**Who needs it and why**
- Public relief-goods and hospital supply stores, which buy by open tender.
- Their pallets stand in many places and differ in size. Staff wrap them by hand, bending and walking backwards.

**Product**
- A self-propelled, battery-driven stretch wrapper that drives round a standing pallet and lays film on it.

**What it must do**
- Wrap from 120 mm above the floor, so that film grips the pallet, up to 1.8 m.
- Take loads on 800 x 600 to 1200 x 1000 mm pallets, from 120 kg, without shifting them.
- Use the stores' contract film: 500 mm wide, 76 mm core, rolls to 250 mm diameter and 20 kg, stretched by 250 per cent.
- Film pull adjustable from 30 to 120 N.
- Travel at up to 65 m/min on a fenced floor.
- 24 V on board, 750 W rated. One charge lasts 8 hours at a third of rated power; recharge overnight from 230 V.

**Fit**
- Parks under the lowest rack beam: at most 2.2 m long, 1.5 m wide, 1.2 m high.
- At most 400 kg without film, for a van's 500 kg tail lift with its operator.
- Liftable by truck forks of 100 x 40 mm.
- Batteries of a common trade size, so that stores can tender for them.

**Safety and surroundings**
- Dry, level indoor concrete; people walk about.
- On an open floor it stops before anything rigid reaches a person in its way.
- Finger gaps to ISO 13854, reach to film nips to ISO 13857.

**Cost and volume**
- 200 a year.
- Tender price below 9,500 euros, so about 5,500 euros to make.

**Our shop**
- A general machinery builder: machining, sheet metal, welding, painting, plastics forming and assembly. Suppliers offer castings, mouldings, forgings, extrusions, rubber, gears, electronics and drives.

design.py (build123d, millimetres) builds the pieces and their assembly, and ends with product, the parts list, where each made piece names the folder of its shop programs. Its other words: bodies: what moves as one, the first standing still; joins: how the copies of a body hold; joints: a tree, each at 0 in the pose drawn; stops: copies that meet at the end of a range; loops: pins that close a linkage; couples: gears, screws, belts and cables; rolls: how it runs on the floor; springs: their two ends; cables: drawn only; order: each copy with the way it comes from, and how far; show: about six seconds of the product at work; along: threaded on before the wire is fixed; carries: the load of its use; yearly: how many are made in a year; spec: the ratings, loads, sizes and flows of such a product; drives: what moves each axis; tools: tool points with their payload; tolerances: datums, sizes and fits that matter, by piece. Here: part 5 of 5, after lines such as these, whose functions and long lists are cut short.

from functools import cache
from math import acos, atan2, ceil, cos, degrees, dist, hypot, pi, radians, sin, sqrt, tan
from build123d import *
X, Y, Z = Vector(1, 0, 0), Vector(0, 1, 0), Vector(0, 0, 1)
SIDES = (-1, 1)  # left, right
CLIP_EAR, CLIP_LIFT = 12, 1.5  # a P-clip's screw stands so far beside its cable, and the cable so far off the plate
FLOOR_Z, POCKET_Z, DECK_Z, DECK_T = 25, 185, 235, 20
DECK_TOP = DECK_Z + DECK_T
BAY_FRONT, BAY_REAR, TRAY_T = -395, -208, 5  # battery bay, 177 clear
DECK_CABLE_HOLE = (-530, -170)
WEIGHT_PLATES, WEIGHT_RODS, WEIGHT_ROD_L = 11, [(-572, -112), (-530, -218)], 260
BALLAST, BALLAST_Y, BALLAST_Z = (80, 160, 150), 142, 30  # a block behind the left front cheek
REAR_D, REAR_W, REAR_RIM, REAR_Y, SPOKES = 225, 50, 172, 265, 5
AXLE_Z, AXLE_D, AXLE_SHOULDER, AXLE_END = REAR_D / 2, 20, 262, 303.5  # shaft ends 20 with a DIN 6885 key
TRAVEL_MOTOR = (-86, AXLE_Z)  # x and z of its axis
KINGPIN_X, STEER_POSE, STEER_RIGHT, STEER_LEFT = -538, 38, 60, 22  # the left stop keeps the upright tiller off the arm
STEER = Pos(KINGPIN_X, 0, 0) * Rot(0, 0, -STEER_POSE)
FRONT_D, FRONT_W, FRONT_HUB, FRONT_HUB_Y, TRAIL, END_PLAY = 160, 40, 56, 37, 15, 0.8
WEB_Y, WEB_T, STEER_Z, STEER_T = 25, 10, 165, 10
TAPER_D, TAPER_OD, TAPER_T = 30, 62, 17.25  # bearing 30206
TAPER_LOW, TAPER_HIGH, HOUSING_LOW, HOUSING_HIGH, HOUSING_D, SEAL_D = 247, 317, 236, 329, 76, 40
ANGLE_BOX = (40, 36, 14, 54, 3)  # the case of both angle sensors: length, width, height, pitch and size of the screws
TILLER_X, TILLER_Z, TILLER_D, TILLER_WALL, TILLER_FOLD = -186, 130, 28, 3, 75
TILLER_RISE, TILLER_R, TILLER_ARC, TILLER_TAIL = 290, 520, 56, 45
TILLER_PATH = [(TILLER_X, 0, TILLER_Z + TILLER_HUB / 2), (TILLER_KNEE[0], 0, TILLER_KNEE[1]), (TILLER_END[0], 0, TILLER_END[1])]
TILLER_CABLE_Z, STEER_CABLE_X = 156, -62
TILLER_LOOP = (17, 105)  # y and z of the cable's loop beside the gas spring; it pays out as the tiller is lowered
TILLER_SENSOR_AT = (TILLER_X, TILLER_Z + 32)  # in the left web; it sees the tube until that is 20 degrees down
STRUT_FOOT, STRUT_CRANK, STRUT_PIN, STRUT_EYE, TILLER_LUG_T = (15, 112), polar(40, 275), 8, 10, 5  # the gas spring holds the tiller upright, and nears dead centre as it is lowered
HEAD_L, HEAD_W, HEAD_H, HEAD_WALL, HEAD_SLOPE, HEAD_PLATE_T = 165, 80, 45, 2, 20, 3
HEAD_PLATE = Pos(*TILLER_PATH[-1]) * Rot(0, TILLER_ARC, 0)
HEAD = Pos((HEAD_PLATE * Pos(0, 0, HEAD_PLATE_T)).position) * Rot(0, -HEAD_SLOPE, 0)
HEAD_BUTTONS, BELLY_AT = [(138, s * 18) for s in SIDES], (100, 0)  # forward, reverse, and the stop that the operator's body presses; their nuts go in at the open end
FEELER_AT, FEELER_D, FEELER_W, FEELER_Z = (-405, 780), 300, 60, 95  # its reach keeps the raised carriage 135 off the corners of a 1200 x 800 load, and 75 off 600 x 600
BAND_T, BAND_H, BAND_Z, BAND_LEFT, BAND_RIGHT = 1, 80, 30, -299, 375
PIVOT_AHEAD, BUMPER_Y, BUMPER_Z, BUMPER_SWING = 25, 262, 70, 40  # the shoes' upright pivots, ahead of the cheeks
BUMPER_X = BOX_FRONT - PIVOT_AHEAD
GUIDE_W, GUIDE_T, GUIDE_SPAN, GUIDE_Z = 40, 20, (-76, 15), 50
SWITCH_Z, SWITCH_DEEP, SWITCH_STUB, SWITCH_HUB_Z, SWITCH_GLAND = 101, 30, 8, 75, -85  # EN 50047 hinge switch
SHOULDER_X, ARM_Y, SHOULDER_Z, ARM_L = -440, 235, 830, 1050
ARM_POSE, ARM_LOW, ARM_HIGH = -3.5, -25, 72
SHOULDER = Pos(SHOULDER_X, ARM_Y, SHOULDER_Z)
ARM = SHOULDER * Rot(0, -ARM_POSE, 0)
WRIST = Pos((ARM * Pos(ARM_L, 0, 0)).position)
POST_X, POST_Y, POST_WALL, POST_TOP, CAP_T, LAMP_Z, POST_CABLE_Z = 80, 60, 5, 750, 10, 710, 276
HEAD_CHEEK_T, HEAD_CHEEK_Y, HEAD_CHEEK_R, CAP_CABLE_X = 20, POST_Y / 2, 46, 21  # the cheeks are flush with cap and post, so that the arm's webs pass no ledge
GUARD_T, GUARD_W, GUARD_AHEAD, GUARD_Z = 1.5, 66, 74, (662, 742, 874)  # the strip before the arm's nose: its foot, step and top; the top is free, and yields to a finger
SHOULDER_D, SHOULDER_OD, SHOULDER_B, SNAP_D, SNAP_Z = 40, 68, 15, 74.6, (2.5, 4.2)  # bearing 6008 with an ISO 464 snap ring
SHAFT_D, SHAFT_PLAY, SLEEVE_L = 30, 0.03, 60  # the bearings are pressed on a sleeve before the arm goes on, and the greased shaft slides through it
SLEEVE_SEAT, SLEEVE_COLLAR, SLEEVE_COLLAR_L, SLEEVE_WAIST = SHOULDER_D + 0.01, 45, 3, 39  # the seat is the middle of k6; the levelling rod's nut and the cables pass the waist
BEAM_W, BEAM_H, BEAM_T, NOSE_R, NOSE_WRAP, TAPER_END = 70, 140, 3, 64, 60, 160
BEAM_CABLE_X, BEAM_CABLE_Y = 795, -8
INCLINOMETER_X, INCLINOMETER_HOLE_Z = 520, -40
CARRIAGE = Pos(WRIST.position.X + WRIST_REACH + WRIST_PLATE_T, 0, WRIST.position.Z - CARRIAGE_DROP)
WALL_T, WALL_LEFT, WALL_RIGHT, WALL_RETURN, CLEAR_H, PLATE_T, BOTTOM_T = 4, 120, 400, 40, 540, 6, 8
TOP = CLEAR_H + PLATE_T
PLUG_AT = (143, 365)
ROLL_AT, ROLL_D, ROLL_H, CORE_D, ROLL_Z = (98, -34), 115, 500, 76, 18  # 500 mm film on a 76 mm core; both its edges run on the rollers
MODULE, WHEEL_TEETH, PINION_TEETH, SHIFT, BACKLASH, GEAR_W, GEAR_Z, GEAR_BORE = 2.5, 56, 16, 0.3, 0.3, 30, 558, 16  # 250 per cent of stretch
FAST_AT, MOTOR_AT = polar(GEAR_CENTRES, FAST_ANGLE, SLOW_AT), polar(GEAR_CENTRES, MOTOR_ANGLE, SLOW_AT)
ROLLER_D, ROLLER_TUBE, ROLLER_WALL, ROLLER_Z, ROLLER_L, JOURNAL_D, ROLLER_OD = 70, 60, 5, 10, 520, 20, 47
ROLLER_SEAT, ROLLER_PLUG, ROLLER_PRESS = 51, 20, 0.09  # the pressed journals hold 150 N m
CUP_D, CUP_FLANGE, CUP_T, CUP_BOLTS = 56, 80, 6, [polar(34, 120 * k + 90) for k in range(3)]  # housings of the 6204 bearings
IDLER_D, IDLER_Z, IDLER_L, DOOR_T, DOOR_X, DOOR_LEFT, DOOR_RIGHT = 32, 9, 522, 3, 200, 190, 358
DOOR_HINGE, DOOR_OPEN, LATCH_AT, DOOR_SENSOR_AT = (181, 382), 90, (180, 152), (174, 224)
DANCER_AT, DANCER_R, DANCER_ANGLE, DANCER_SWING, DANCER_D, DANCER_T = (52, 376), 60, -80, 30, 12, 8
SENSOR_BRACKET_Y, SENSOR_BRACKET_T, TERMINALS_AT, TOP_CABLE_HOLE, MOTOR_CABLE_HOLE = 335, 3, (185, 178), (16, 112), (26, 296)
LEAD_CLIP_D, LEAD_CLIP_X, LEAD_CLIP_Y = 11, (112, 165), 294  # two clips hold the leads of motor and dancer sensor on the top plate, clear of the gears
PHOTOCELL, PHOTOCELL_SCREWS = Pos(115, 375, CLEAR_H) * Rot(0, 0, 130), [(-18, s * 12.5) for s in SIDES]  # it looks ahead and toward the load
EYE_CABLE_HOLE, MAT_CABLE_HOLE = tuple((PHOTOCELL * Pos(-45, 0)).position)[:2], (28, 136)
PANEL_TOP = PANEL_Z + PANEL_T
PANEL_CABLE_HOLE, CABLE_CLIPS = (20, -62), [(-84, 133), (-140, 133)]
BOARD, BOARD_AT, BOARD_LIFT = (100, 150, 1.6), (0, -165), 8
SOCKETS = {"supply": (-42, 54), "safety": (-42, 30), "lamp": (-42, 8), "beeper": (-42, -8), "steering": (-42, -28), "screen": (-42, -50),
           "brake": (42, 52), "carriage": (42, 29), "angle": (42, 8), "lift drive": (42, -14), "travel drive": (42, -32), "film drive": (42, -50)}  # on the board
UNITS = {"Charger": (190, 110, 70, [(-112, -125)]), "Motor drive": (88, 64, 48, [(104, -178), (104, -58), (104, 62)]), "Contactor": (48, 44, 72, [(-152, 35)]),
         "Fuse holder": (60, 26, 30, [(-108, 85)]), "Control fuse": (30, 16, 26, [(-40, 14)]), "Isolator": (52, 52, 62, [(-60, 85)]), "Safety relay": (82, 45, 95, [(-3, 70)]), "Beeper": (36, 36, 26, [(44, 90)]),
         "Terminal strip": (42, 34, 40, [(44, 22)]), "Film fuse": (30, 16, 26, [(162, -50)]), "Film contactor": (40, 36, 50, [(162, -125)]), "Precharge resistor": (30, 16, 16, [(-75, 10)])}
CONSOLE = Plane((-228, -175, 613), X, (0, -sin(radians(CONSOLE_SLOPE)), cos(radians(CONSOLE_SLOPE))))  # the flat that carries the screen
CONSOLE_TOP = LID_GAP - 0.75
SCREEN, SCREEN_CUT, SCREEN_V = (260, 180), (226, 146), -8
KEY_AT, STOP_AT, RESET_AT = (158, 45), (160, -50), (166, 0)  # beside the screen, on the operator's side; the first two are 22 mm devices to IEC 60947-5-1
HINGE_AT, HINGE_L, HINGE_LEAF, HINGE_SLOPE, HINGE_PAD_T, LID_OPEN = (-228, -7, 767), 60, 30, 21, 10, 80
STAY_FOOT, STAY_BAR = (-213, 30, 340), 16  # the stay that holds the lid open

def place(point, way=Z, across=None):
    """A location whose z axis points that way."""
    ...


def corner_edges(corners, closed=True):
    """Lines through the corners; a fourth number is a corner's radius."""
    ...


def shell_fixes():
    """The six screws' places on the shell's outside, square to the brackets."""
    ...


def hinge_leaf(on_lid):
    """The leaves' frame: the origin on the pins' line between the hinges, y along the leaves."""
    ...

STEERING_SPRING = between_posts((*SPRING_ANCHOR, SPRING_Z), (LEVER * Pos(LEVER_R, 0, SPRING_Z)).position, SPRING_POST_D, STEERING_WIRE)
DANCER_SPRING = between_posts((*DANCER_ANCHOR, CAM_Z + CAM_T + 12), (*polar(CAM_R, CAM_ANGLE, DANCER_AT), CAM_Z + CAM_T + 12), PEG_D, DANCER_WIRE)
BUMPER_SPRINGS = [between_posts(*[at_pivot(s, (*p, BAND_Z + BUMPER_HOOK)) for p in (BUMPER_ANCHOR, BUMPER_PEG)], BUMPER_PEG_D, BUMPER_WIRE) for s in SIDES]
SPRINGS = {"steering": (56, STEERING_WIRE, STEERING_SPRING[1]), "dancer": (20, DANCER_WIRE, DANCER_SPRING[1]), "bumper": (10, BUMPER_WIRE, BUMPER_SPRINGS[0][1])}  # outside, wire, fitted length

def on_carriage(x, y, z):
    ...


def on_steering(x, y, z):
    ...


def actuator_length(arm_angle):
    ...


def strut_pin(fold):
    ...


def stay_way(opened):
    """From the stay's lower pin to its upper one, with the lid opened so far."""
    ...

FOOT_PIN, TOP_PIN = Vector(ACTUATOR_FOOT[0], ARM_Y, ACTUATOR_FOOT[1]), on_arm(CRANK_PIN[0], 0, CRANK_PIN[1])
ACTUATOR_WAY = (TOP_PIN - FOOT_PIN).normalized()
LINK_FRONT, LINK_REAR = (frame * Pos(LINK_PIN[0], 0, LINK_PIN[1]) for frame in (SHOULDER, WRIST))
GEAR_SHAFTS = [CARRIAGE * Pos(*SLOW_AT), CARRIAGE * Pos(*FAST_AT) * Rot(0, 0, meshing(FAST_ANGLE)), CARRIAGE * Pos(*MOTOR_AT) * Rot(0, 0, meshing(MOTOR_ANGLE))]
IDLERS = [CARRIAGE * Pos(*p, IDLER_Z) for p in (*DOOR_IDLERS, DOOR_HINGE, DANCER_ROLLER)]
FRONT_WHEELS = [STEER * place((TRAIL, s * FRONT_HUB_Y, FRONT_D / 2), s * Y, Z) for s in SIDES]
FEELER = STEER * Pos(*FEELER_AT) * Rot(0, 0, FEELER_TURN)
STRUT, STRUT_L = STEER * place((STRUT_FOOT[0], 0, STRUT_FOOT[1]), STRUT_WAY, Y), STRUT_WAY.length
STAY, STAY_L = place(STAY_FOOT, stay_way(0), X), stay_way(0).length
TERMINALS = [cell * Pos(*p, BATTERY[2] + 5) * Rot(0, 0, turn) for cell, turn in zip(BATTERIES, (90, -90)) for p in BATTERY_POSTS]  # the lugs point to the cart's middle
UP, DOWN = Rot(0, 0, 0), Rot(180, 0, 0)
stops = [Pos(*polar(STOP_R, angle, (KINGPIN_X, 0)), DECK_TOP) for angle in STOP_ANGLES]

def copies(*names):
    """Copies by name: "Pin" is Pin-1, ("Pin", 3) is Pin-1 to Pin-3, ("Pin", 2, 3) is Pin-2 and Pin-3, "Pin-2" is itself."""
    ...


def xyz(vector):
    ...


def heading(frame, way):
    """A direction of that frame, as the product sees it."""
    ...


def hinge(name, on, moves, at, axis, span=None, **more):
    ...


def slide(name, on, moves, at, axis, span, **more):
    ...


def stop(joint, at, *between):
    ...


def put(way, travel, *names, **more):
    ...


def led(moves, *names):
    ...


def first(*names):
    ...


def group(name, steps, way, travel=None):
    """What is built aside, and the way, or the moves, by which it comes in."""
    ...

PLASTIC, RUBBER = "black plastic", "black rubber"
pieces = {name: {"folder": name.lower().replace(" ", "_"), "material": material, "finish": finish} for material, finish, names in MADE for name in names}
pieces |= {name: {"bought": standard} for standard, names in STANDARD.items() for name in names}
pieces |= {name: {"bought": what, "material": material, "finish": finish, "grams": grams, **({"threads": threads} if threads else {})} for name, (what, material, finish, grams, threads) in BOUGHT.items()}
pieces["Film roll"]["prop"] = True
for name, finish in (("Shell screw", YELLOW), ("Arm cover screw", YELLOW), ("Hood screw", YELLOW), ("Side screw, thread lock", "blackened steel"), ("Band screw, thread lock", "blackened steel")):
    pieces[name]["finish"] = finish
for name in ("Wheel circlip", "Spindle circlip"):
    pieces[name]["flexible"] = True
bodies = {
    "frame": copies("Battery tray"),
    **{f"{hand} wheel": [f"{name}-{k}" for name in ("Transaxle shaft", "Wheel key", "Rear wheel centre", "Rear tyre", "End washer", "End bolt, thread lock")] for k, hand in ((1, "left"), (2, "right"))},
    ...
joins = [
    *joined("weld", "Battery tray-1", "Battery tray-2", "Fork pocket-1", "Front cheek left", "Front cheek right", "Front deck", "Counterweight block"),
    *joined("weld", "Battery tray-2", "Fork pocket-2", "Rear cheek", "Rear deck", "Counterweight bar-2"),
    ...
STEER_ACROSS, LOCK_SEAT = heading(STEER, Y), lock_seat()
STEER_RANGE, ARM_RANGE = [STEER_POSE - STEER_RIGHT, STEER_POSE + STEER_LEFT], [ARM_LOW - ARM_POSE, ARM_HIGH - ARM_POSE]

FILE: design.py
joints = [
    hinge("left drive", "frame", "left wheel", (0, -REAR_Y, AXLE_Z), -Y),
    hinge("right drive", "frame", "right wheel", (0, REAR_Y, AXLE_Z), -Y),
    hinge("steering", "frame", "steering", (KINGPIN_X, 0, DECK_Z), Z, STEER_RANGE, holds_by="load"),
    *[hinge(f"{hand} front wheel", "steering", f"{hand} front wheel", wheel.position, -STEER_ACROSS) for hand, wheel in zip(("left", "right"), FRONT_WHEELS)],
    hinge("feeler", "steering", "feeler", on_steering(*FEELER_AT, FEELER_Z), Z),
    hinge("tiller", "steering", "tiller", on_steering(TILLER_X, 0, TILLER_Z), -STEER_ACROSS, [0, TILLER_FOLD], holds_by="hand"),  # it stays at either end: upright by 14 N m of the gas spring, lowered by its weight
    hinge("gas spring", "steering", "gas spring", STRUT.position, -STEER_ACROSS, [-11, 0]),
    slide("gas spring rod", "gas spring", "gas spring rod", STRUT.position, heading(STRUT, Z), [round(dist(STRUT_FOOT, strut_pin(TILLER_FOLD)) - STRUT_L, 1), 0]),
    *[hinge(f"{hand} trip", "frame", f"{hand} shoe", (BUMPER_X, s * BUMPER_Y, GUIDE_Z), -s * Z, [0, BUMPER_SWING]) for s, hand in zip(SIDES, ("left", "right"))],
    hinge("shoulder", "frame", "arm", SHOULDER.position, -Y, ARM_RANGE),  # the actuator's end switches end it
    hinge("wrist", "arm", "carriage", WRIST.position, Y, ARM_RANGE),
    hinge("levelling link", "frame", "levelling link", LINK_FRONT.position, -Y, ARM_RANGE),
    hinge("actuator", "frame", "actuator", FOOT_PIN, -Y, [-5, 15]),
    slide("ram", "actuator", "ram", TOP_PIN, ACTUATOR_WAY, [round(actuator_length(a) - actuator_length(ARM_POSE), 1) for a in (ARM_LOW, ARM_HIGH)]),
    *[hinge(name, "carriage", name, shaft.position, Z) for name, shaft in zip(("slow roller", "fast roller", "motor pinion"), GEAR_SHAFTS)],
    hinge("door", "carriage", "door", on_carriage(*DOOR_HINGE, 0), Z, [0, DOOR_OPEN], holds_by=copies("Door latch pin", "Carriage bottom"), after={"latch": 6}),
    slide("latch", "door", "latch", on_carriage(*LATCH_AT, IDLER_Z), Z, [0, 6]),
    hinge("dancer", "carriage", "dancer", on_carriage(*DANCER_AT, 0), Z, [0, DANCER_SWING]),
    *[hinge(f"idler {k}", on, f"idler {k}", spot.position, Z) for k, (on, spot) in enumerate(zip(("door", "door", "carriage", "dancer"), IDLERS), 1)],
    hinge("roll holder", "carriage", "roll", on_carriage(*ROLL_AT, 0), Z),
    hinge("lid", "frame", "lid", HINGE_AT, -X, [0, LID_OPEN], holds_by=copies("Lid stay tube", "Lid stay rod"), after={"tiller": TILLER_FOLD, "lock": 90}),
    hinge("stay", "frame", "stay", STAY_FOOT, X, [-4, 3]),
    slide("stay rod", "stay", "stay rod", STAY_FOOT, heading(STAY, Z), [0, round(stay_way(LID_OPEN).length - STAY_L, 1)]),
    hinge("lock", "lid", "lock", LOCK_SEAT.position, heading(LOCK_SEAT, Z), [0, 90], holds_by=copies("Lid lock body", "Lid lock plug")),
]
stops = [
    stop("steering", STEER_RANGE[0], "Spring lever", "Stop sleeve-1"), stop("steering", STEER_RANGE[1], "Spring lever", "Stop sleeve-2"),
    stop("tiller", 0, "Tiller tube", "Steering plate"), stop("tiller", TILLER_FOLD, "Tiller tube", "Tiller stop"),
    *[stop(f"{hand} trip", at, f"Bumper shoe {hand}", f"Front cheek {hand}") for hand in ("left", "right") for at in (0, BUMPER_SWING)],
    stop("door", DOOR_OPEN, "Carriage door", "Door stop"),
    stop("dancer", 0, "Dancer cam", "Dancer stop-1"), stop("dancer", DANCER_SWING, "Dancer cam", "Dancer stop-2"),
]


def spring(copy, body, other, frame, name):
    return {"copy": copy, "from": [body, xyz(frame.position)], "to": [other, xyz((frame * Pos(0, 0, SPRINGS[name][2])).position)]}


springs = [spring("Steering spring-1", "frame", "steering", STEERING_SPRING[0], "steering"), spring("Dancer spring-1", "carriage", "dancer", CARRIAGE * DANCER_SPRING[0], "dancer"),
           *[spring(f"Bumper spring-{k + 1}", "frame", f"{hand} shoe", BUMPER_SPRINGS[k][0], "bumper") for k, hand in enumerate(("left", "right"))],
           {"copy": "Bumper band-1", "from": ["left shoe", [BUMPER_X, BAND_LEFT, BUMPER_Z]], "to": ["right shoe", [BUMPER_X, BAND_RIGHT, BUMPER_Z]]}]


def run(body, frame, radius, *corners):
    """A cable's stations on one body: straight runs between the corners, with bends of that radius."""
    edges = corner_edges([corners[0], *[(*p[:3], p[3] if len(p) > 3 else radius) for p in corners[1:-1]], corners[-1]], closed=False)
    parts = [ceil(edge.length / 100) if edge.geom_type == GeomType.CIRCLE else 1 for edge in edges]
    spots = [(edge, k / n) for edge, n in zip(edges, parts) for k in range(n)] + [(edges[-1], 1)]
    return [station(body, frame, edge @ t, edge % t) for edge, t in spots]


def station(body, frame, point, way):
    return [body, xyz((frame * Pos(point)).position), xyz(heading(frame, Vector(way).normalized()))]


def cable(d, *parts, finish="black rubber"):
    return {"d": d, "finish": finish, "through": [spot for part in parts for spot in part]}


def fixed(d, *corners, finish="black rubber"):
    """A cable that stays on the frame."""
    return cable(d, run("frame", UP, 3.1 * d, *corners), finish=finish)


def on_film_carriage(d, *corners):
    return cable(d, run("carriage", CARRIAGE, 3.1 * d, *corners))


def socket(name, z, along=0):
    """A plug on the board, and the point above it at that height."""
    x, y = BOARD_AT[0] + SOCKETS[name][0], BOARD_AT[1] + SOCKETS[name][1] + along
    return [(x, y, PANEL_TOP + BOARD_LIFT + BOARD[2]), (x, y, z)]


def top(name, dx, dy, z, k=0):
    """The point at that height above a unit's terminal, and the terminal."""
    x, y = UNITS[name][3][k]
    return [(x + dx, y + dy, z), (x + dx, y + dy, PANEL_TOP + UNITS[name][2])]


def flank(name, way, along, z, k=0):
    """A terminal on a unit's side."""
    (length, width, _, centres), (a, b) = UNITS[name], tuple(way)[:2]
    return (centres[k][0] + a * width / 2 + abs(b) * along, centres[k][1] + b * length / 2 + abs(a) * along, z)


def lug(k, out=0, z=None):
    """The mouth of a battery lug, or a point out from it."""
    spot = (TERMINALS[k] * Pos(26 + out, 0, 4)).position
    return (spot.X, spot.Y, z or spot.Z)


def to_console(d, x, spot, deep, *start):
    """A cable that passes under the lid's hinge at that x, to the back of a device in the console."""
    return [*run("frame", UP, 30, *start, (x, 70, 560), (x, 50, 725), (x, -5, 725)), *run("lid", CONSOLE.location, 3.1 * d, (spot[0] - 40, spot[1] + 30, -75), (*spot, -75), (*spot, CONSOLE_TOP - deep))]


def into_post(dx, dz, y, z, deep):
    """From above the batteries, under the shell's sill, into the pedestal."""
    return [(-120, y, z), (SHOULDER_X + dx, y, z), (SHOULDER_X + dx, y, POST_CABLE_Z + dz), (SHOULDER_X + dx, ARM_Y + deep, POST_CABLE_Z + dz)]


FILM_DRIVE, TRAVEL_DRIVE, LIFT_DRIVE = range(3)
RED, HOLE_X, HOLE_Y, CAP_X, CLIP_Y = "#b01818 rubber", *DECK_CABLE_HOLE, SHOULDER_X + CAP_CABLE_X, CABLE_CLIPS[0][1]
GLAND_Y, CROSS_Y, TRAY_X = BUMPER_Y + SWITCH_GLAND, BALLAST_Y - 4, BAY_FRONT - 4
ACTUATOR_FRAME, TILLER_HEAD = place(FOOT_PIN, ACTUATOR_WAY, Y.cross(ACTUATOR_WAY)), STEER * HEAD
BLOCK_X, BLOCK_Y, BLOCK_TOP, PLUS_X = *TERMINALS_AT, TOP + 26, lug(0)[0] - 16
MOTOR_LEAD_Y, SENSOR_LEAD_Y, LEAD_Z, LEAD_RISE_X = LEAD_CLIP_Y + 2, LEAD_CLIP_Y - 3.5, TOP + CLIP_LIFT + LEAD_CLIP_D / 2, LEAD_CLIP_X[0] - 12

# Supply: two 12 V 100 Ah batteries in series, 24 V, through a 50 A fuse and the isolator; the charger feeds them through that fuse with 12 A.
# Power rail, 24 V 50 A in 6 mm2, behind the contactor: travel drive (17 A, 45 peak), lift drive (7 A, 15 peak); the film drive (9 A, 22 peak) has a 15 A fuse and a contactor of its own.
#   The resistor across the contactor fills the drives' capacitors before it closes; its 0.7 A turn no motor.
# Control rail, 24 V 3 A, from the isolator through the 5 A fuse, the key switch and the board's own fuse: board (5 V 0.2 A on it), screen, lamp, beeper, brake, sensors, safety relay.
# Travel motor: travel drive; its brake and encoder: board. Lift actuator: lift drive. Arm angle sensor and steering sensor: board.
# Travel buttons, belly button and tiller sensor: safety relay, which tells the board.
# The carriage cable has 2 cores of 2.5 mm2 for the film motor and 10 of 0.25: sensor supply 2, door 2 and safety mat 4 (safety relay).
# Safety relay: the stop button, the key and the charger's interlock drop all six outputs; the bumper switches, the mat and the belly button do so too.
#   Output 1: contactor and brake. Outputs 2 to 5, the second channel: the drives' inhibit inputs for forward, reverse, raise and lower. Output 6: film contactor, dropped by the open door as well.
#   The film drive's inhibit input for feeding is linked to the film contactor's load side; the one for reverse stays open.
#   The cable to each contactor has 4 cores, for coil and mirror contact; the relay doesn't reset until both mirror contacts have closed.
#   While the reset button is held, output 1 closes again with reverse alone if bumper or belly button is pressed, and with raise alone if the mat is.
#   With the tiller down no cycle runs: forward and reverse close only while their travel button is held, and the cart is led at 20 m/min.
# The controller sums the heading from steering angle and encoder, and so counts the laps. It stops the cart when the steering passes 45 degrees: the feeler has lost the load.
#   The steering sensor reads a whole turn, as its magnet's screw tightens at any angle; the controller is taught the reading for straight ahead.
# Within the frame's width the first rigid piece lies 150 behind the band with the steering straight, 215 at the 20 degrees of an ordinary lap, and 245 at 30.
#   From steering, arm angle and dancer the controller sets the speed at which the stop ends within that, with 40 of trip, 30 ms of delay and a tyre friction of 0.7.
#   In m/min, straight and at 20 degrees: arm low 42 and 52, with 150 N in the film 39 and 48; arm right up 31 and 39, with 150 N 26 and 32. The drive's full 65 is released for a fenced floor only.
# The carriage's last 150 are lowered at 20 mm/s.
# The mains cord plugs into the charger's top through the open lid, which airs the batteries. It isn't drawn, and a cable of several cores is drawn as one
cables = [
    fixed(7, lug(1), lug(2)),
    fixed(7, lug(0), lug(0, 18), (PLUS_X, -180, 290), (PLUS_X, 85, 290), (-200, 85, 300), flank("Fuse holder", -X, 0, 300), finish=RED),
    fixed(7, flank("Fuse holder", X, 0, 298), flank("Isolator", -X, 0, 298), finish=RED),
    fixed(7, flank("Isolator", -Y, 0, 322), (-60, 35, 322), flank("Contactor", X, 0, 322), finish=RED),
    fixed(7, flank("Contactor", -Y, 0, 330), (-152, -14, 330), (0, -14, 330), (45, -26, 306), flank("Motor drive", -X, 32, 306, TRAVEL_DRIVE), finish=RED),
    fixed(7, lug(3), lug(3, 18), lug(3, 50, 272), lug(3, 180, 272), lug(3, 258, 302), (0, -14, 302), (45, -40, 296), flank("Motor drive", -X, 18, 296, TRAVEL_DRIVE)),
    *[fixed(5, flank("Motor drive", Y, dx, 300, k), flank("Motor drive", -Y, dx, 300, k + 1), finish=colour) for k, dx, colour in ((FILM_DRIVE, 20, RUBBER), (TRAVEL_DRIVE, 20, RUBBER), (TRAVEL_DRIVE, -20, RED))],
    fixed(4, flank("Motor drive", X, 14, 296, TRAVEL_DRIVE), flank("Film fuse", -X, 6, 296), finish=RED),
    fixed(4, flank("Film fuse", -Y, 0, 296), flank("Film contactor", Y, 0, 296), finish=RED),
    fixed(4, flank("Film contactor", -Y, 0, 305), (162, -178, 305), flank("Motor drive", X, 0, 305, FILM_DRIVE), finish=RED),
    fixed(2.5, *top("Film contactor", 0, -14, 345)[::-1], *top("Motor drive", 27, 0, 345, FILM_DRIVE), finish=RED),
    fixed(5, flank("Charger", Y, 10, 315), (-102, 20, 315), (-108, 36, 298), flank("Fuse holder", -Y, 0, 298), finish=RED),
    fixed(5, *top("Charger", 45, 60, 365)[::-1], *top("Motor drive", -27, -22, 365, TRAVEL_DRIVE)),
    *[fixed(2.5, *top("Precharge resistor", 0, dy, 364)[::-1], *top("Contactor", *pole, 364), finish=RED) for dy, pole in ((8, (15, 0)), (-8, (0, -17)))],
    fixed(3, *top("Isolator", 18, -18, 360)[::-1], *top("Control fuse", 0, 8, 360), finish=RED),
    cable(3, to_console(3, -205, (KEY_AT[0] - 4, KEY_AT[1]), 44, *top("Control fuse", 0, -8, 470)[::-1]), finish=RED),
    cable(3, to_console(3, -200, (KEY_AT[0] + 4, KEY_AT[1]), 44, *socket("supply", 480, 2)), finish=RED),
    cable(6, to_console(6, -193, STOP_AT, 44, *top("Safety relay", -14, 30, 490)[::-1])),
    *[cable(3, run("lid", CONSOLE.location, 10, (STOP_AT[0] + s * 7, STOP_AT[1], CONSOLE_TOP - 44), (STOP_AT[0] + s * 7, STOP_AT[1], -58), (x, y, -58), (x, y, CONSOLE_TOP - deep)))
      for s, (x, y), deep in ((1, RESET_AT, 18), (-1, (KEY_AT[0], KEY_AT[1] - 7), 44))],
    fixed(3, *socket("supply", 378, -2), *top("Motor drive", -27, 22, 378, TRAVEL_DRIVE)),
    fixed(3, *top("Charger", 45, 80, 384)[::-1], *top("Safety relay", 5, -32, 384)),
    fixed(3, *top("Terminal strip", -8, 12, 404)[::-1], *top("Safety relay", 5, -16, 404)),
    fixed(5, *socket("safety", 398), *top("Safety relay", -5, -32, 398)),
    fixed(5, *top("Safety relay", -5, -16, 392)[::-1], *top("Contactor", 0, 0, 392)),
    *[fixed(4, *top("Safety relay", 16, dy, z)[::-1], *top(name, dx, 0, z, k)) for name, k, dx, dy, z in (("Motor drive", TRAVEL_DRIVE, 27, -32, 388), ("Motor drive", LIFT_DRIVE, 27, 0, 393), ("Film contactor", 0, 0, -16, 398))],
    fixed(3, *socket("beeper", 385), *top("Beeper", 0, 0, 385)),
    *[fixed(4, *socket(name, z), *top("Motor drive", -27, 0, z, k)) for name, z, k in (("film drive", 345, FILM_DRIVE), ("travel drive", 352, TRAVEL_DRIVE), ("lift drive", 359, LIFT_DRIVE))],
    fixed(5, *socket("carriage", 340), *top("Terminal strip", 8, -10, 340)),
    fixed(7, *top("Motor drive", -27, 25, 372, FILM_DRIVE)[::-1], *top("Terminal strip", 8, 8, 372)),
    fixed(9, flank("Motor drive", -X, -4, 308, TRAVEL_DRIVE), (24, -62, 308), (24, -62, 190), (TRAVEL_MOTOR[0] + 32, -62, AXLE_Z + 32)),
    fixed(5, *socket("brake", 325), (13, -66, 325), (13, -66, 228), (-10, -120, 190), (TRAVEL_MOTOR[0] + 29, -120, AXLE_Z + 29)),
    cable(7, run("frame", UP, 22, flank("Motor drive", Y, -14, 305, LIFT_DRIVE), (90, CLIP_Y, 305), (10, CLIP_Y, 305), (-50, CLIP_Y, PANEL_TOP + 5), (-166, CLIP_Y, PANEL_TOP + 5), (-200, 172, 276), (-228, 205, 268)), [station("actuator", ACTUATOR_FRAME, (-56, 0, 22), Z)]),
    fixed(4, *socket("lamp", 408), *into_post(-4.5, -4.5, 118, 408, 17), (SHOULDER_X - 4.5, ARM_Y + 17, 600), (SHOULDER_X - 12, ARM_Y, LAMP_Z), (SHOULDER_X - POST_X / 2 - GUARD_T + 8, ARM_Y, LAMP_Z)),
    cable(5, run("frame", UP, 16, *socket("angle", 416), *into_post(4, -5, 128, 416, 17), (SHOULDER_X + 4, ARM_Y + 17, 500), (CAP_X, ARM_Y + 5.3, 700), (CAP_X, ARM_Y + 5.3, 785), (CAP_X + 8, ARM_Y + 5.3, 822)),
          run("arm", ARM, 16, (150, 21, 8), (400, 21, 8), (INCLINOMETER_X - 45, 10, INCLINOMETER_HOLE_Z), (INCLINOMETER_X, 0, INCLINOMETER_HOLE_Z), (INCLINOMETER_X, -48, INCLINOMETER_HOLE_Z), (INCLINOMETER_X, -46, -18))),
    cable(10, run("frame", UP, 31, *top("Terminal strip", -6, 0, 428)[::-1], *into_post(0, 4, 140, 428, 6), (SHOULDER_X, ARM_Y + 6, 500), (CAP_X, ARM_Y - 2.7, 700), (CAP_X, ARM_Y - 2.7, 785), (CAP_X + 8, ARM_Y - 2.7, 822)),
          run("arm", ARM, 31, (150, -21, 8), (600, -21, 8), (BEAM_CABLE_X, BEAM_CABLE_Y, 8), (BEAM_CABLE_X, BEAM_CABLE_Y, -BEAM_H / 2 - 10)),
          [station("carriage", CARRIAGE, (-130, 170, 122), X), station("carriage", CARRIAGE, (-32, PLUG_AT[0], PLUG_AT[1] - 52), Z)]),
    on_film_carriage(8, (0, *PLUG_AT), (28, *PLUG_AT), (28, PLUG_AT[0], 420), (*TOP_CABLE_HOLE, 490), (*TOP_CABLE_HOLE, 611), (130, TOP_CABLE_HOLE[1], 611), (BLOCK_X, BLOCK_Y - 14, 611), (BLOCK_X, BLOCK_Y - 14, BLOCK_TOP)),
    on_film_carriage(7, (BLOCK_X + 10, BLOCK_Y, BLOCK_TOP), (BLOCK_X + 10, BLOCK_Y, 610), (BLOCK_X + 10, MOTOR_LEAD_Y, LEAD_Z), (LEAD_RISE_X, MOTOR_LEAD_Y, LEAD_Z),
                     (*MOTOR_CABLE_HOLE, 580), (*MOTOR_CABLE_HOLE, 275), (MOTOR_AT[0], MOTOR_AT[1] - 10, 275), (MOTOR_AT[0], MOTOR_AT[1] - 10, CLEAR_H - 235)),
    on_film_carriage(4, (BLOCK_X + 3, BLOCK_Y + 10, BLOCK_TOP), (BLOCK_X + 3, BLOCK_Y + 10, 597), (BLOCK_X + 3, SENSOR_LEAD_Y, LEAD_Z), (LEAD_RISE_X, SENSOR_LEAD_Y, LEAD_Z),
                     (DANCER_AT[0], SENSOR_LEAD_Y, TOP + 14), (DANCER_AT[0], SENSOR_BRACKET_Y - 27.5, TOP + 14)),
    on_film_carriage(4, (BLOCK_X - 10, BLOCK_Y + 16, BLOCK_TOP), (BLOCK_X - 10, BLOCK_Y + 16, 598), (*DOOR_SENSOR_AT, 598), (*DOOR_SENSOR_AT, TOP + 35)),
    on_film_carriage(4, (BLOCK_X - 2, BLOCK_Y + 16, BLOCK_TOP), (BLOCK_X - 2, BLOCK_Y + 16, 611), (*EYE_CABLE_HOLE, 611), (*EYE_CABLE_HOLE, CLEAR_H - 8), tuple((PHOTOCELL * Pos(-26, 0, -8)).position)),
    on_film_carriage(4, (*MAT_CABLE_HOLE, -BOTTOM_T), (*MAT_CABLE_HOLE, 30), (20, PLUG_AT[0], 80), (20, PLUG_AT[0], PLUG_AT[1] - 6.5), (0, PLUG_AT[0], PLUG_AT[1] - 6.5)),
    fixed(5, (BUMPER_X, GLAND_Y, SWITCH_Z), (BUMPER_X, 158, SWITCH_Z), (-478, CROSS_Y, SWITCH_Z), (TRAY_X, CROSS_Y, SWITCH_Z), (TRAY_X, CROSS_Y, 178), (TRAY_X, -CROSS_Y, 178),
          (TRAY_X, -CROSS_Y, SWITCH_Z - 3), (-478, -CROSS_Y, SWITCH_Z - 3), (BUMPER_X, -158, SWITCH_Z - 3), (BUMPER_X, -GLAND_Y, SWITCH_Z - 3)),
    fixed(5, (BUMPER_X, -GLAND_Y, SWITCH_Z + 3), (BUMPER_X, -156, SWITCH_Z + 3), (HOLE_X + 3, HOLE_Y + 3, 170), (HOLE_X + 3, HOLE_Y + 3, 440), (-440, HOLE_Y + 3, 440), (-240, 60, 440), *top("Safety relay", 5, 0, 440)),
    cable(7, run("frame", UP, 22, *top("Safety relay", 5, 16, 452)[::-1], (-240, 72, 452), (-440, HOLE_Y - 2, 452), (HOLE_X - 2, HOLE_Y - 2, 452), (HOLE_X - 2, HOLE_Y - 2, DECK_Z - 5)),
          run("steering", STEER, 22, (STEER_CABLE_X + 8, -42, 210), (STEER_CABLE_X, 0, 210), (STEER_CABLE_X, 0, STEER_Z - 6), (STEER_CABLE_X, *TILLER_LOOP), (TILLER_X + 52, *TILLER_LOOP), (TILLER_X + 48, 10, TILLER_Z)),
          run("tiller", STEER, 21, (TILLER_X + 18, 0, TILLER_CABLE_Z), (TILLER_X - 7, 0, TILLER_CABLE_Z), (TILLER_X - 7, 0, 200), (TILLER_X, 0, 260), (*TILLER_PATH[1], TILLER_R), TILLER_PATH[2]),
          run("tiller", TILLER_HEAD, 22, (40, 0, 0), (90, HEAD_BUTTONS[0][1], HEAD_H / 2 - 14), (HEAD_BUTTONS[0][0] - 8, HEAD_BUTTONS[0][1], HEAD_H / 2 - 14))),
    cable(3, run("tiller", TILLER_HEAD, 10, *[(x, y - s * 8, HEAD_H / 2 - 14) for s, (x, y) in zip(SIDES, HEAD_BUTTONS)])),
    cable(3, run("tiller", TILLER_HEAD, 10, (BELLY_AT[0] + 8, 0, HEAD_H / 2 - 14), (BELLY_AT[0] + 16, 0, HEAD_H / 2 - 14), *[(HEAD_BUTTONS[1][0] - dx, HEAD_BUTTONS[1][1], HEAD_H / 2 - 14) for dx in (14, 8)])),
    cable(4, run("frame", UP, 22, *top("Safety relay", 5, 30, 461)[::-1], (-240, 84, 461), (-440, HOLE_Y + 4, 461), (HOLE_X - 3.5, HOLE_Y + 4, 461), (HOLE_X - 3.5, HOLE_Y + 4, DECK_Z - 5)),
          run("steering", STEER, 13, (STEER_CABLE_X, -56, 200), (STEER_CABLE_X - 8, -52, TILLER_SENSOR_AT[1]), (TILLER_X + 36, -86, TILLER_SENSOR_AT[1]), (TILLER_X, -86, TILLER_SENSOR_AT[1]), (TILLER_X, -WEB_Y - WEB_T - 26, TILLER_SENSOR_AT[1]))),
    fixed(4, *socket("steering", 470), (-240, 96, 470), (KINGPIN_X - 37, -40, 470), (KINGPIN_X - 37, -40, 373), (KINGPIN_X - 37, -10, 373), (KINGPIN_X - ANGLE_BOX[1] / 2, -10, 373)),
    cable(6, run("frame", UP, 30, *socket("screen", 440), (-245, 70, 560), (-245, 50, 725), (-245, -5, 725)),
          [station("lid", CONSOLE.location, (-17, SCREEN_V + 40, CONSOLE_TOP - 32), Z)]),
]

FAR = 900  # a move that takes a piece out of the machine
STEER_AHEAD, ARM_ALONG, ARM_UP, FACE = heading(STEER, -X), heading(ARM, X), heading(ARM, Z), CONSOLE.z_dir
HEAD_ALONG, HEAD_UP = heading(STEER * HEAD, X), heading(STEER * HEAD, Z)


def both_sides(travel, name, per_side=1, way=Y):
    return [put(s * way, travel, (name, k * per_side + 1, (k + 1) * per_side)) for k, s in enumerate(SIDES)]


def idler_steps(k):
    return [first(f"Idler axle-{k}"), put(Z, 540, f"Idler tube-{k}"), *[put(s * Z, 30, f"Idler bearing outer-{n}", f"Idler bearing inner-{n}") for s, n in ((-1, 2 * k - 1), (1, 2 * k))]]


def roller_steps(k):
    return [first(f"Roller tube-{k}"), {"put": [f"Roller rubber-{k}"], "in_place": "poured"},  # vulcanised round the tube before the journals go in
            put(-Z, 40, f"Lower journal-{k}"), put(Z, 80, f"Upper journal-{k}")]


def cup_steps(k, way):
    return [*group(f"cup {k}", [first(f"Bearing cup-{k}"), put(-way, 30, f"Roller bearing outer-{k}", f"Roller bearing inner-{k}")], way, 80), put(way, 80, ("Cup screw, thread lock", 3 * k - 2, 3 * k))]


chassis_steps = [
    first("Battery tray-1"), put(X, 100, "Battery tray-2"), *both_sides(120, "Fork pocket", way=X), *both_sides(60, "Pocket cap"), put(-X, 120, "Counterweight block"), put(X, 120, "Counterweight bar-2"), put(-X, 120, "Front cheek left", "Front cheek right"), put(X, 120, "Rear cheek"), put(Z, 50, "Front deck", "Rear deck"), put(Y, 50, "Bay wall"),
    put(-X, 200, ("Bumper guide", 2), ("Switch spacer", 2)),
    put(-Z, 250, ("Axle rail", 2)), put(X, 150, "Fork pocket-3"), put(X, 150, "Rear skirt"), put(Z, 120, ("Shell bracket", 6), "Fender bracket", ("Stop post", 2), "Spring anchor", ("Actuator lug", 2), "Stay post", "Counterweight bar-1"),
    *group("pedestal", [first("Pedestal post"), put(Z, 30, "Pedestal cap"), put(Z, 50, "Pedestal cheek left", "Pedestal cheek right")], Z, 200),  # welded and bored on its own; only its foot is welded after
    put(Y, 80, "Pedestal gusset"),
    put(Z, 600, ("Stop sleeve", 2), "Deck grommet", "Cap grommet"), put(-Y, 60, "Pedestal grommet"), put(-X, 200, "Nose guard"), put(-X, 200, "Warning lamp", "Guard screw, thread lock"),
    put(-Z, 80, ("Bumper bush", 2), ("Bumper peg", 3, 4)), led([Z * 30, -X * 200], ("Bumper bush", 3, 4)),
]
travel_steps = [
    put(-Z, 260, "Transaxle case", ("Transaxle shaft", 2)), put(-Z, 160, ("Axle bolt, thread lock", 4)), put(X, 340, "Brake release rod"),
    *[led([Z * 10, s * Y * 80], f"Wheel key-{k}") for k, s in ((1, -1), (2, 1))],
    *[step for k, s in ((1, -1), (2, 1)) for step in (put(s * Y, 80, f"Rear wheel centre-{k}", f"Rear tyre-{k}"), put(s * Y, 40, f"End washer-{k}"), put(s * Y, 40, f"End bolt, thread lock-{k}"))],
]
steering_steps = [
    *group("kingpin housing", [first("Kingpin housing"), *[put(s * Z, 60, *names) for k, s in ((1, -1), (2, 1)) for names in ([f"Kingpin bearing outer-{k}", f"Kingpin bearing inner-{k}"], [f"Kingpin seal-{k}"])]], Z, 720),
    put(Z, 720, ("Housing screw, thread lock", 4)),
    *group("steering fork", [
        first("Steering plate"), put(Z, 30, "Kingpin"), put(-Z, 30, ("Steering web", 2)), put(STEER_ACROSS, 200, "Front axle"), put(-STEER_ACROSS, 120, "Tiller stop"), put(Z, 30, "Steering grommet"),
        put(-STEER_AHEAD, 200, ("Strut spacer", 2)), led([STEER_AHEAD * 90, -Z * 150], "Gas spring tube", "Gas spring rod"), put(-STEER_ACROSS, 120, "Long strut pin"), put(-Z, 100, "Strut clip-1"),
        *[put(s * STEER_ACROSS, 150, *names) for k, s in ((1, -1), (2, 1)) for names in ([f"Wheel washer-{2 * k - 1}"], [f"Front wheel centre-{k}", f"Front tyre-{k}"], [f"Wheel washer-{2 * k}"], [f"Wheel circlip-{k}"])],
    ], -Z, 360),
    put(Z, 650, "Seal ring"), put(Z, 650, "Kingpin nut"), *group("lever", [first("Spring lever"), put(Z, 20, "Spring peg")], Z, 650), put(Z, 650, "End washer-3"), put(Z, 650, "Magnet screw, thread lock"),
    put(Z, 650, "Steering spring"), put(Z, 650, ("Sensor standoff", 2)),
    *group("steering sensor", [first("Steering sensor plate"), put(-Z, 30, "Steering sensor"), put(-Z, 30, ("Angle sensor screw", 3, 4))], Z, 650), put(Z, 650, ("Plate screw", 5, 6)),
    put(Z, 650, ("Counterweight stud, thread lock", 2)), *[put(Z, 650, name) for name in copies(("Counterweight plate", WEIGHT_PLATES))], put(Z, 650, ("Counterweight washer", 2)), put(Z, 650, ("Counterweight nut", 2)),
]
feeler_steps = [
    *group("feeler arm", [
        first("Feeler arm"), put(Z, 100, "Feeler foot"), put(heading(FEELER, X), 60, "Feeler block"),
        *group("feeler wheel", [first("Feeler spindle"), put(Z, 220, "Wheel circlip-4"), put(-Z, 90, "Wheel washer-6"), put(-Z, 90, "Feeler wheel centre", "Feeler tyre"), put(-Z, 30, "Wheel washer-5"), put(-Z, 30, "Wheel circlip-3")], -Z, 260),
        put(heading(FEELER, X), 200, ("Feeler clamp screw", 2))], [-Z * 3, STEER_AHEAD * FAR]),
    put(Z, FAR, ("Feeler bolt, thread lock", 3)),
]
bumper_steps = [
    *[step for k, hand in ((1, "left"), (2, "right")) for step in group(f"{hand} shoe", [first(f"Bumper shoe {hand}"), put(Z, 80, f"Bumper pin-{k}", f"Bumper peg-{k}")], -Z, 150)],
    put(-X, 200, ("Bumper clip", 2)), put(-X, 200, ("Bumper spring", 2)),
    *[led([Z * 12, -X * 200], f"Bumper switch-{k}", f"Bumper switch shaft-{k}") for k in (1, 2)], put(-X, 200, ("Switch screw, thread lock", 4)), put(-X, 200, ("Switch set screw, thread lock", 2)),
    put(-Z, 150, "Bumper band"), *both_sides(60, "Band clamp"), *both_sides(60, "Band screw, thread lock", 2),
    put(-Y, 40, "Side plate"), put(-Y, 40, ("Side screw, thread lock", 4)),
]
electric_steps = [
    put(Z, FAR, ("Battery", 2)), put(Z, FAR, ("Battery lug", 4)), put(Z, FAR, ("Terminal washer", 4)),
    *[put(Z, FAR, f"{name}-{k}") for k in (1, 2, 3, 4) for name in ("Terminal bolt", "Terminal boot")],  # each post is covered before the spanner goes to the next
    *[step for k in (1, 2) for step in group(f"clamp {k}", [first(f"Battery clamp-{k}"), put(-Z, 10, f"Battery pad-{k}")], Z, FAR)], put(Z, FAR, ("Clamp screw, thread lock", 8)),
    put(Z, FAR, ("Plate standoff", 4)),
    *group("control plate", [first("Control plate"), put(Z, 120, "Charger", ("Motor drive", 3), "Contactor", "Fuse holder", "Control fuse", "Isolator", "Safety relay", "Beeper", "Terminal strip", "Film fuse", "Film contactor", "Precharge resistor"),
                             put(Z, 120, ("Board standoff", 4), "Plate grommet", ("Cable clip", 2)), put(Z, 120, ("Unit screw, nylon patch", 30)),
                             put(Z, 120, "Control board"), put(Z, 120, ("Board screw", 4))], Z, FAR),
    put(Z, FAR, ("Plate screw", 4)),
]
FIX_WAYS = [heading(fix, Z) for fix in shell_fixes()] + [Z, Z]
LOCK_OUT, LEAF_OUT = heading(LOCK_SEAT, Z), heading(hinge_leaf(True), Z)
body_steps = [
    *[put(way, 400, f"Rubber washer-{k + 1}") for k, way in enumerate(FIX_WAYS)],
    *group("shell", [
        first("Shell"), put(Z, 50, "Hinge pad"),
        *group("lid", [first("Lid"), *group("console", [first("Console plate"), put(-FACE, 30, "Stay block")], -FACE, 150), put(FACE, 80, "Touch screen case", "Touch screen glass"), put(-FACE, 150, ("Screen screw", 4)),
                       put(FACE, 80, "Key switch", "Emergency stop button", "Reset button"), put(-FACE, 150, ("Switch ring nut", 2), "Button ring nut-4"),
                       put(LOCK_OUT, 80, "Lid lock body", "Lid lock plug"), put(-LOCK_OUT, 150, "Lid lock nut"),
                       *[put(LEAF_OUT, 60, f"Hinge lid leaf-{k}", f"Hinge shell leaf-{k}") for k in (1, 2)], led([-LEAF_OUT * 15, -FACE * 150], "Hinge backing-2"), put(LEAF_OUT, 60, ("Short hinge screw, nylon patch", 4))], FACE, 500),
        led([-Z * 40, Y * 20, -Z * 700], "Hinge backing-1"), put(Z, 50, ("Long hinge screw, nylon patch", 4)), put(-Z, 700, "Lid stay tube", "Lid stay rod"), led([-X * 30, -Z * 700], "Stay screw, thread lock-2"),
        led([-LOCK_OUT * 60, -Z * 500], "Lid lock tongue"), led([-LOCK_OUT * 60, -Z * 500], "Tongue screw")], Z, FAR),
    led([-X * 24, -Z * 65, Y * FAR], "Stay screw, thread lock-1"),  # it goes in through the open lid
    led([Y * 20, Z * FAR], "Bay cover"), led([Y * 40, Z * FAR], ("Side screw, thread lock", 5, 6)),
    *[put(way, 400, name) for k, way in enumerate(FIX_WAYS[:6]) for name in (f"Shell spacer-{k + 1}", f"Rubber washer-{k + 9}", f"Shell washer-{k + 1}", f"Shell screw-{k + 1}")],
    put(Z, FAR, "Fender"), put(Z, FAR, ("Shell spacer", 7, 8)), put(Z, FAR, ("Rubber washer", 15, 16)), put(Z, FAR, ("Shell washer", 7, 8)), put(Z, FAR, ("Shell screw", 7, 8)),
]
tiller_steps = [
    *group("tiller", [
        first("Tiller tube"), put(-Z, 40, "Tiller hub"), put(-Z, 40, ("Tiller lug", 2)), put(heading(STEER * HEAD_PLATE, Z), 40, "Tiller head plate"), put(HEAD_ALONG, 60, "Tiller head"), put(HEAD_UP, 200, "Tiller grip"), *both_sides(150, "Tiller bush", way=STEER_ACROSS),
        put(-STEER_AHEAD, 30, "Tiller grommet"), led([heading(STEER * HEAD_PLATE, Z) * 8, HEAD_ALONG * 200], "Head grommet"), put(HEAD_UP, 150, "Belly button"), led([-HEAD_UP * 17, HEAD_ALONG * 200], "Button ring nut-3"),
        put(HEAD_UP, 150, ("Travel button", 2)), led([-HEAD_UP * 17, HEAD_ALONG * 200], ("Button ring nut", 2)),
        put(HEAD_ALONG, 60, "Tiller plug")], [STEER_AHEAD * 12, Z * FAR]),
    put(-STEER_ACROSS, FAR, "Long clevis pin-1"), put(Z, FAR, "Pin clip-1"), led([-STEER_ACROSS * 30, -Z * 150], "Short strut pin"), put(-Z, 150, "Strut clip-2"), put(-STEER_ACROSS, FAR, "Tiller sensor"),
]
arm_steps = [
    *group("shoulder bearing", [first("Shoulder sleeve"), put(-Y, 30, "Shoulder bearing outer-1", "Shoulder bearing inner-1")], -Y, 700),
    put(Y, 700, "Shoulder bearing outer-2", "Shoulder bearing inner-2"),  # the punch bears on both rings, and the anvil on the sleeve's left end and the left cheek
    put(Z, FAR, "Lift actuator housing", "Lift actuator rod"), put(Y, 700, "Short clevis pin"), put(Z, FAR, "Pin clip-3"),
    *group("beam", [
        first("Arm channel left"), put(Y, 80, "Crank boss-1", "Arm nose"), *group("right channel", [first("Arm channel right"), put(-Y, 30, "Crank boss-2")], Y, 40), *both_sides(30, "Shoulder ring"), *both_sides(30, "Wrist ring"), put(-Y, 40, ("Cover boss", 2)),
        put(-ARM_UP, 30, "Arm grommet-1"), put(-Y, 40, "Arm grommet-2", "Arm angle sensor"), put(-Y, 40, ("Angle sensor screw", 2))], ARM_UP, 250),
    put(Y, 700, "Shoulder shaft"), put(Y, 700, ("Shoulder screw, thread lock", 3)), put(Y, 700, "Long clevis pin-2"), put(ARM_UP, 200, "Pin clip-2"),
    *group("levelling link", [first("Levelling rod"), *[step for k, s in ((1, -1), (2, 1)) for step in group(f"rod end {k}", [first(f"Rod end body-{k}", f"Rod end ball-{k}"), put(-s * ARM_ALONG, 50, f"Rod nut-{k}")], s * ARM_ALONG, 50)]], ARM_ALONG, 1200),
    put(-Y, 700, "Rod pin-1"),
    *group("wrist", [first("Wrist plate"), put(-X, 20, ("Wrist lug", 2)), put(-X, 60, ("Rod spacer", 2)), *both_sides(80, "Wrist bush")], X, 200),
    put(Y, 700, "Wrist pin"), put(Y, 700, ("Wrist screw, thread lock", 3)), put(-Y, 700, "Rod pin-2"), *both_sides(700, "Arm plug", 2),
    *group("arm cover", [first("Arm cover"), put(Y, 30, "Arm cover nose")], [-Y * 30, Z * 300]), put(-Y, 700, ("Arm cover screw", 3)),
]
carriage_steps = [
    *group("carriage frame", [first("Carriage wall"), put(-Z, 20, "Carriage bottom"), put(X, 240, "Carriage gusset", ("Carriage ledge", 2)), put(Z, 600, "Door stop", "Dancer bush-1", "Carriage grommet-4"), *cup_steps(1, -Z), *cup_steps(2, -Z),
                              put(Z, 600, "Roll spindle"), put(-Z, 50, "Spindle bolt, thread lock"), put(-Z, 50, "Safety mat")], X, 100),
    led([-X * 27, Y * 200], "Carriage bolt-3", "Carriage bolt-4"), led([-X * 27, -Y * 700], "Carriage bolt-1", "Carriage bolt-2"), put(X, 260, ("Carriage nut", 4)),
    led([-X * 5, -Y * 700], "Carriage socket"), led([-X * 10, -Y * 700], ("Socket screw", 2)),
    *group("slow roller", roller_steps(1), Z, 620), *group("fast roller", roller_steps(2), Z, 620),
    *group("dancer", [first("Dancer shaft"), put(-Z, 40, "Dancer lever-1"), put(Z, 60, "Dancer lever-2"), *group("idler 4", idler_steps(4), X, 60), put(-Z, 40, "Dancer screw, thread lock-1"), put(Z, 60, "Dancer screw, thread lock-2")], Z, 620),
    put(Z, 620, "Door pivot-1"),
    *group("door", [first("Carriage door"), put(Z, 60, "Door latch body", "Door latch pin"), *[step for k in (1, 2) for step in group(f"idler {k}", idler_steps(k), -X, 100)], put(-Z, 30, ("Idler screw, thread lock", 2)), put(Z, 30, ("Idler screw, thread lock", 3, 4))], Z, 620),
    *group("idler 3", idler_steps(3), Y, 100), put(-Z, 500, "Pivot screw, thread lock-1"), put(Z, 100, "Door pivot-2"),
    *group("top plate", [first("Carriage top"), put(Z, 60, "Dancer anchor"), put(Z, 40, "Dancer bush-2", ("Dancer stop", 2), ("Carriage grommet", 3)), put(-Z, 60, "Film motor", "Film motor shaft"), put(Z, 60, ("Motor screw, thread lock", 4)),
                         put(-Z, 40, "Photocell"), put(-Z, 40, ("Photocell screw", 2))], Z, 320),
    put(Z, 100, ("Frame screw, thread lock", 4), "Pivot screw, thread lock-2"), *cup_steps(3, Z), *cup_steps(4, Z),
    *[put(heading(shaft, X), 300, f"Gear key-{k + 1}") for k, shaft in enumerate(GEAR_SHAFTS)], put(Z, 80, "Stretch gear"), put(Z, 80, ("Stretch pinion", 2)), put(Z, 80, ("Gear washer", 3)), put(Z, 80, ("Gear screw, thread lock", 3)),
    *group("cam", [first("Dancer cam"), put(Z, 30, "Dancer peg")], Z, 80), put(heading(Rot(0, 0, DANCER_ANGLE), -Y), 100, "Cam pin"), put(Z, 80, "Dancer spring"),
    *group("dancer sensor", [first("Sensor bracket"), put(-Y, 60, "Dancer sensor")], Z, 80), put(Z, 80, "Door sensor", "Terminal block", ("Hood standoff", 2)), put(Z, 80, ("Top plate screw", 4)),
    put(Z, 80, ("Top plate clip", 2)), put(Z, 80, ("Clip screw, nylon patch", 2)),
    put(Z, 100, "Gear hood"), put(Z, 40, ("Hood screw", 2)), led([-X * 10, -Y * 700], "Carriage plug"),
    put(Z, 700, "Brake disc"), *group("roll holder", [first("Roll tube"), put(-Z, 30, "Lower plug"), put(Z, 30, "Upper plug")], Z, 700), put(Z, 400, "Spindle circlip"), put(Z, 700, "Film roll"),
]
order = chassis_steps + bumper_steps + travel_steps + steering_steps + feeler_steps + electric_steps + body_steps + arm_steps + carriage_steps + tiller_steps


def wrapping(way):
    """How far the wheels and rollers have turned when the cart has run that way; the film leaves at the cart's speed."""
    turn = lambda diameter: round(degrees(2 * way / diameter))
    slow = PINION_TEETH / WHEEL_TEETH
    return {"roll": way, "left front wheel": turn(FRONT_D), "right front wheel": turn(FRONT_D), "feeler": -turn(FEELER_D), "motor pinion": turn(ROLLER_D), "roll holder": turn(ROLL_D / slow),
            **{f"idler {k}": turn(IDLER_D / share) for k, share in ((1, slow), (2, -1), (3, 1), (4, -1))}}


def fits(datums, band, *seats):
    return {"general": "ISO 2768-mK", "datums": [xyz(p) for p in datums], "features": [{"at": xyz(p), "size": band, "ra": 0.8} for p in seats]}


product = {
    "name": "Self-propelled pallet stretch wrapper",
    "yearly": 200,
    "pieces": pieces, "bodies": bodies, "joins": joins, "joints": joints, "stops": stops, "springs": springs, "cables": cables, "order": order,
    "loops": [{"between": ["levelling link", "carriage"], "at": xyz(LINK_REAR.position), "axis": xyz(Y)}, {"between": ["ram", "arm"], "at": xyz(TOP_PIN), "axis": xyz(Y)},
              {"between": ["gas spring rod", "tiller"], "at": xyz((STRUT * Pos(0, 0, STRUT_L)).position), "axis": xyz(STEER_ACROSS)}, {"between": ["stay rod", "lid"], "at": xyz((STAY * Pos(0, 0, STAY_L)).position), "axis": xyz(X)}],
    "couples": [{"follows": "slow roller", "drive": "motor pinion", "ratio": -PINION_TEETH / WHEEL_TEETH, "between": copies("Stretch gear", "Stretch pinion-2")},
                {"follows": "fast roller", "drive": "slow roller", "ratio": -WHEEL_TEETH / PINION_TEETH, "between": copies("Stretch pinion-1", "Stretch gear")}],
    # One motor and one brake serve both rear wheels through the differential, so each wheel is listed with half the torque
    # The lift motor works the shoulder through the ram; its "brake" is the self-locking screw, and its rating is the least over the range
    "drives": [*[{"joint": f"{hand} drive", "by": copies("Transaxle case", f"Transaxle shaft-{k}"), "rated": 16, "peak": 40, "speed": 550, "brake": True} for k, hand in ((1, "left"), (2, "right"))],
               {"joint": "shoulder", "by": copies("Lift actuator housing", "Lift actuator rod"), "rated": 720, "peak": 900, "speed": 4, "brake": True},
               {"joint": "motor pinion", "by": copies("Film motor", "Film motor shaft"), "rated": 5.5, "peak": 14, "speed": 1800}],
    "tools": [{"on": "Lower plug-1", "at": xyz(on_carriage(*ROLL_AT, ROLL_Z + ROLL_H / 2)), "payload_kg": 20}],
    "rolls": {"along": xyz(-X), "wheels": [["left drive", "Rear tyre-1"], ["right drive", "Rear tyre-2"]]},
    "show": [{"move": {"steering": STEER_POSE}, "seconds": 1}, {"light": True, "move": {"shoulder": 60, "dancer": 15, **wrapping(400)}, "seconds": 3},
             {"move": {"shoulder": -15, "dancer": 5, **wrapping(800)}, "seconds": 3}, {"move": {"steering": 0}, "seconds": 1}],
    "carries": [{"on": ["Lower plug-1"], "newtons": 200}],
    "tolerances": {  # about the sizes as drawn: JS7 on a housing that is drawn TIGHT smaller is N7
        "Kingpin housing": fits([(0, 0, DECK_TOP + 12), (0, 0, TAPER_LOW)], "JS7", (0, 0, TAPER_LOW + 10), (0, 0, TAPER_HIGH - 10)),
        "Kingpin": fits([(17, 0, TAPER_LOW), (-TAPER_D / 2, 0, TAPER_LOW + 8)], "js6", (-TAPER_D / 2, 0, TAPER_LOW + 8)),
        "Shoulder sleeve": {"general": "ISO 2768-mK", "datums": [[SLEEVE_COLLAR / 2 - 1, 0, SHOULDER_B], [0, 0, SLEEVE_L / 2]],
                            "features": [{"at": [0, 0, SLEEVE_L / 2], "size": "H7"}, *[{"at": [SLEEVE_SEAT / 2, 0, z], "size": "js6", "ra": 0.8} for z in (8, SLEEVE_L - 8)]]},
        "Shoulder shaft": fits([(22, 0, 0), ((SHAFT_D - SHAFT_PLAY) / 2, 0, 30)], "js7", ((SHAFT_D - SHAFT_PLAY) / 2, 0, 30)),
        "Bearing cup": fits([(-35, 0, 0), (CUP_D / 2, 0, -6)], "JS7", (0, 0, -6)),
        **{f"Pedestal cheek {hand}": fits([(0, s * HEAD_CHEEK_T / 2, -50), (0, 0, 0)], "JS7", (0, 0, 0)) for s, hand in zip(SIDES, ("left", "right"))},
        **{f"{end} journal": fits([(-27, 0, 0), (-(ROLLER_SEAT + ROLLER_PRESS) / 2, 0, -10)], "js6", (-JOURNAL_D / 2, 0, 11), (-(ROLLER_SEAT + ROLLER_PRESS) / 2, 0, -10)) for end in ("Lower", "Upper")},
        "Roller tube": fits([(ROLLER_TUBE / 2 - 2, 0, 0), (ROLLER_TUBE / 2, 0, 10)], "JS7", (0, 0, 10), (0, 0, ROLLER_L - 10)),
    },
    "spec": {"grams": 344000, "volts": 24, "watts": 750, "run_hours": 8,  # the mass is an estimate; the hours are a shift at a third of full power
             "work": [{"drive": "ram", "by": "motor", "out": "shoulder", "travel": ARM_HIGH - ARM_LOW, "rated": 6000}]},
}
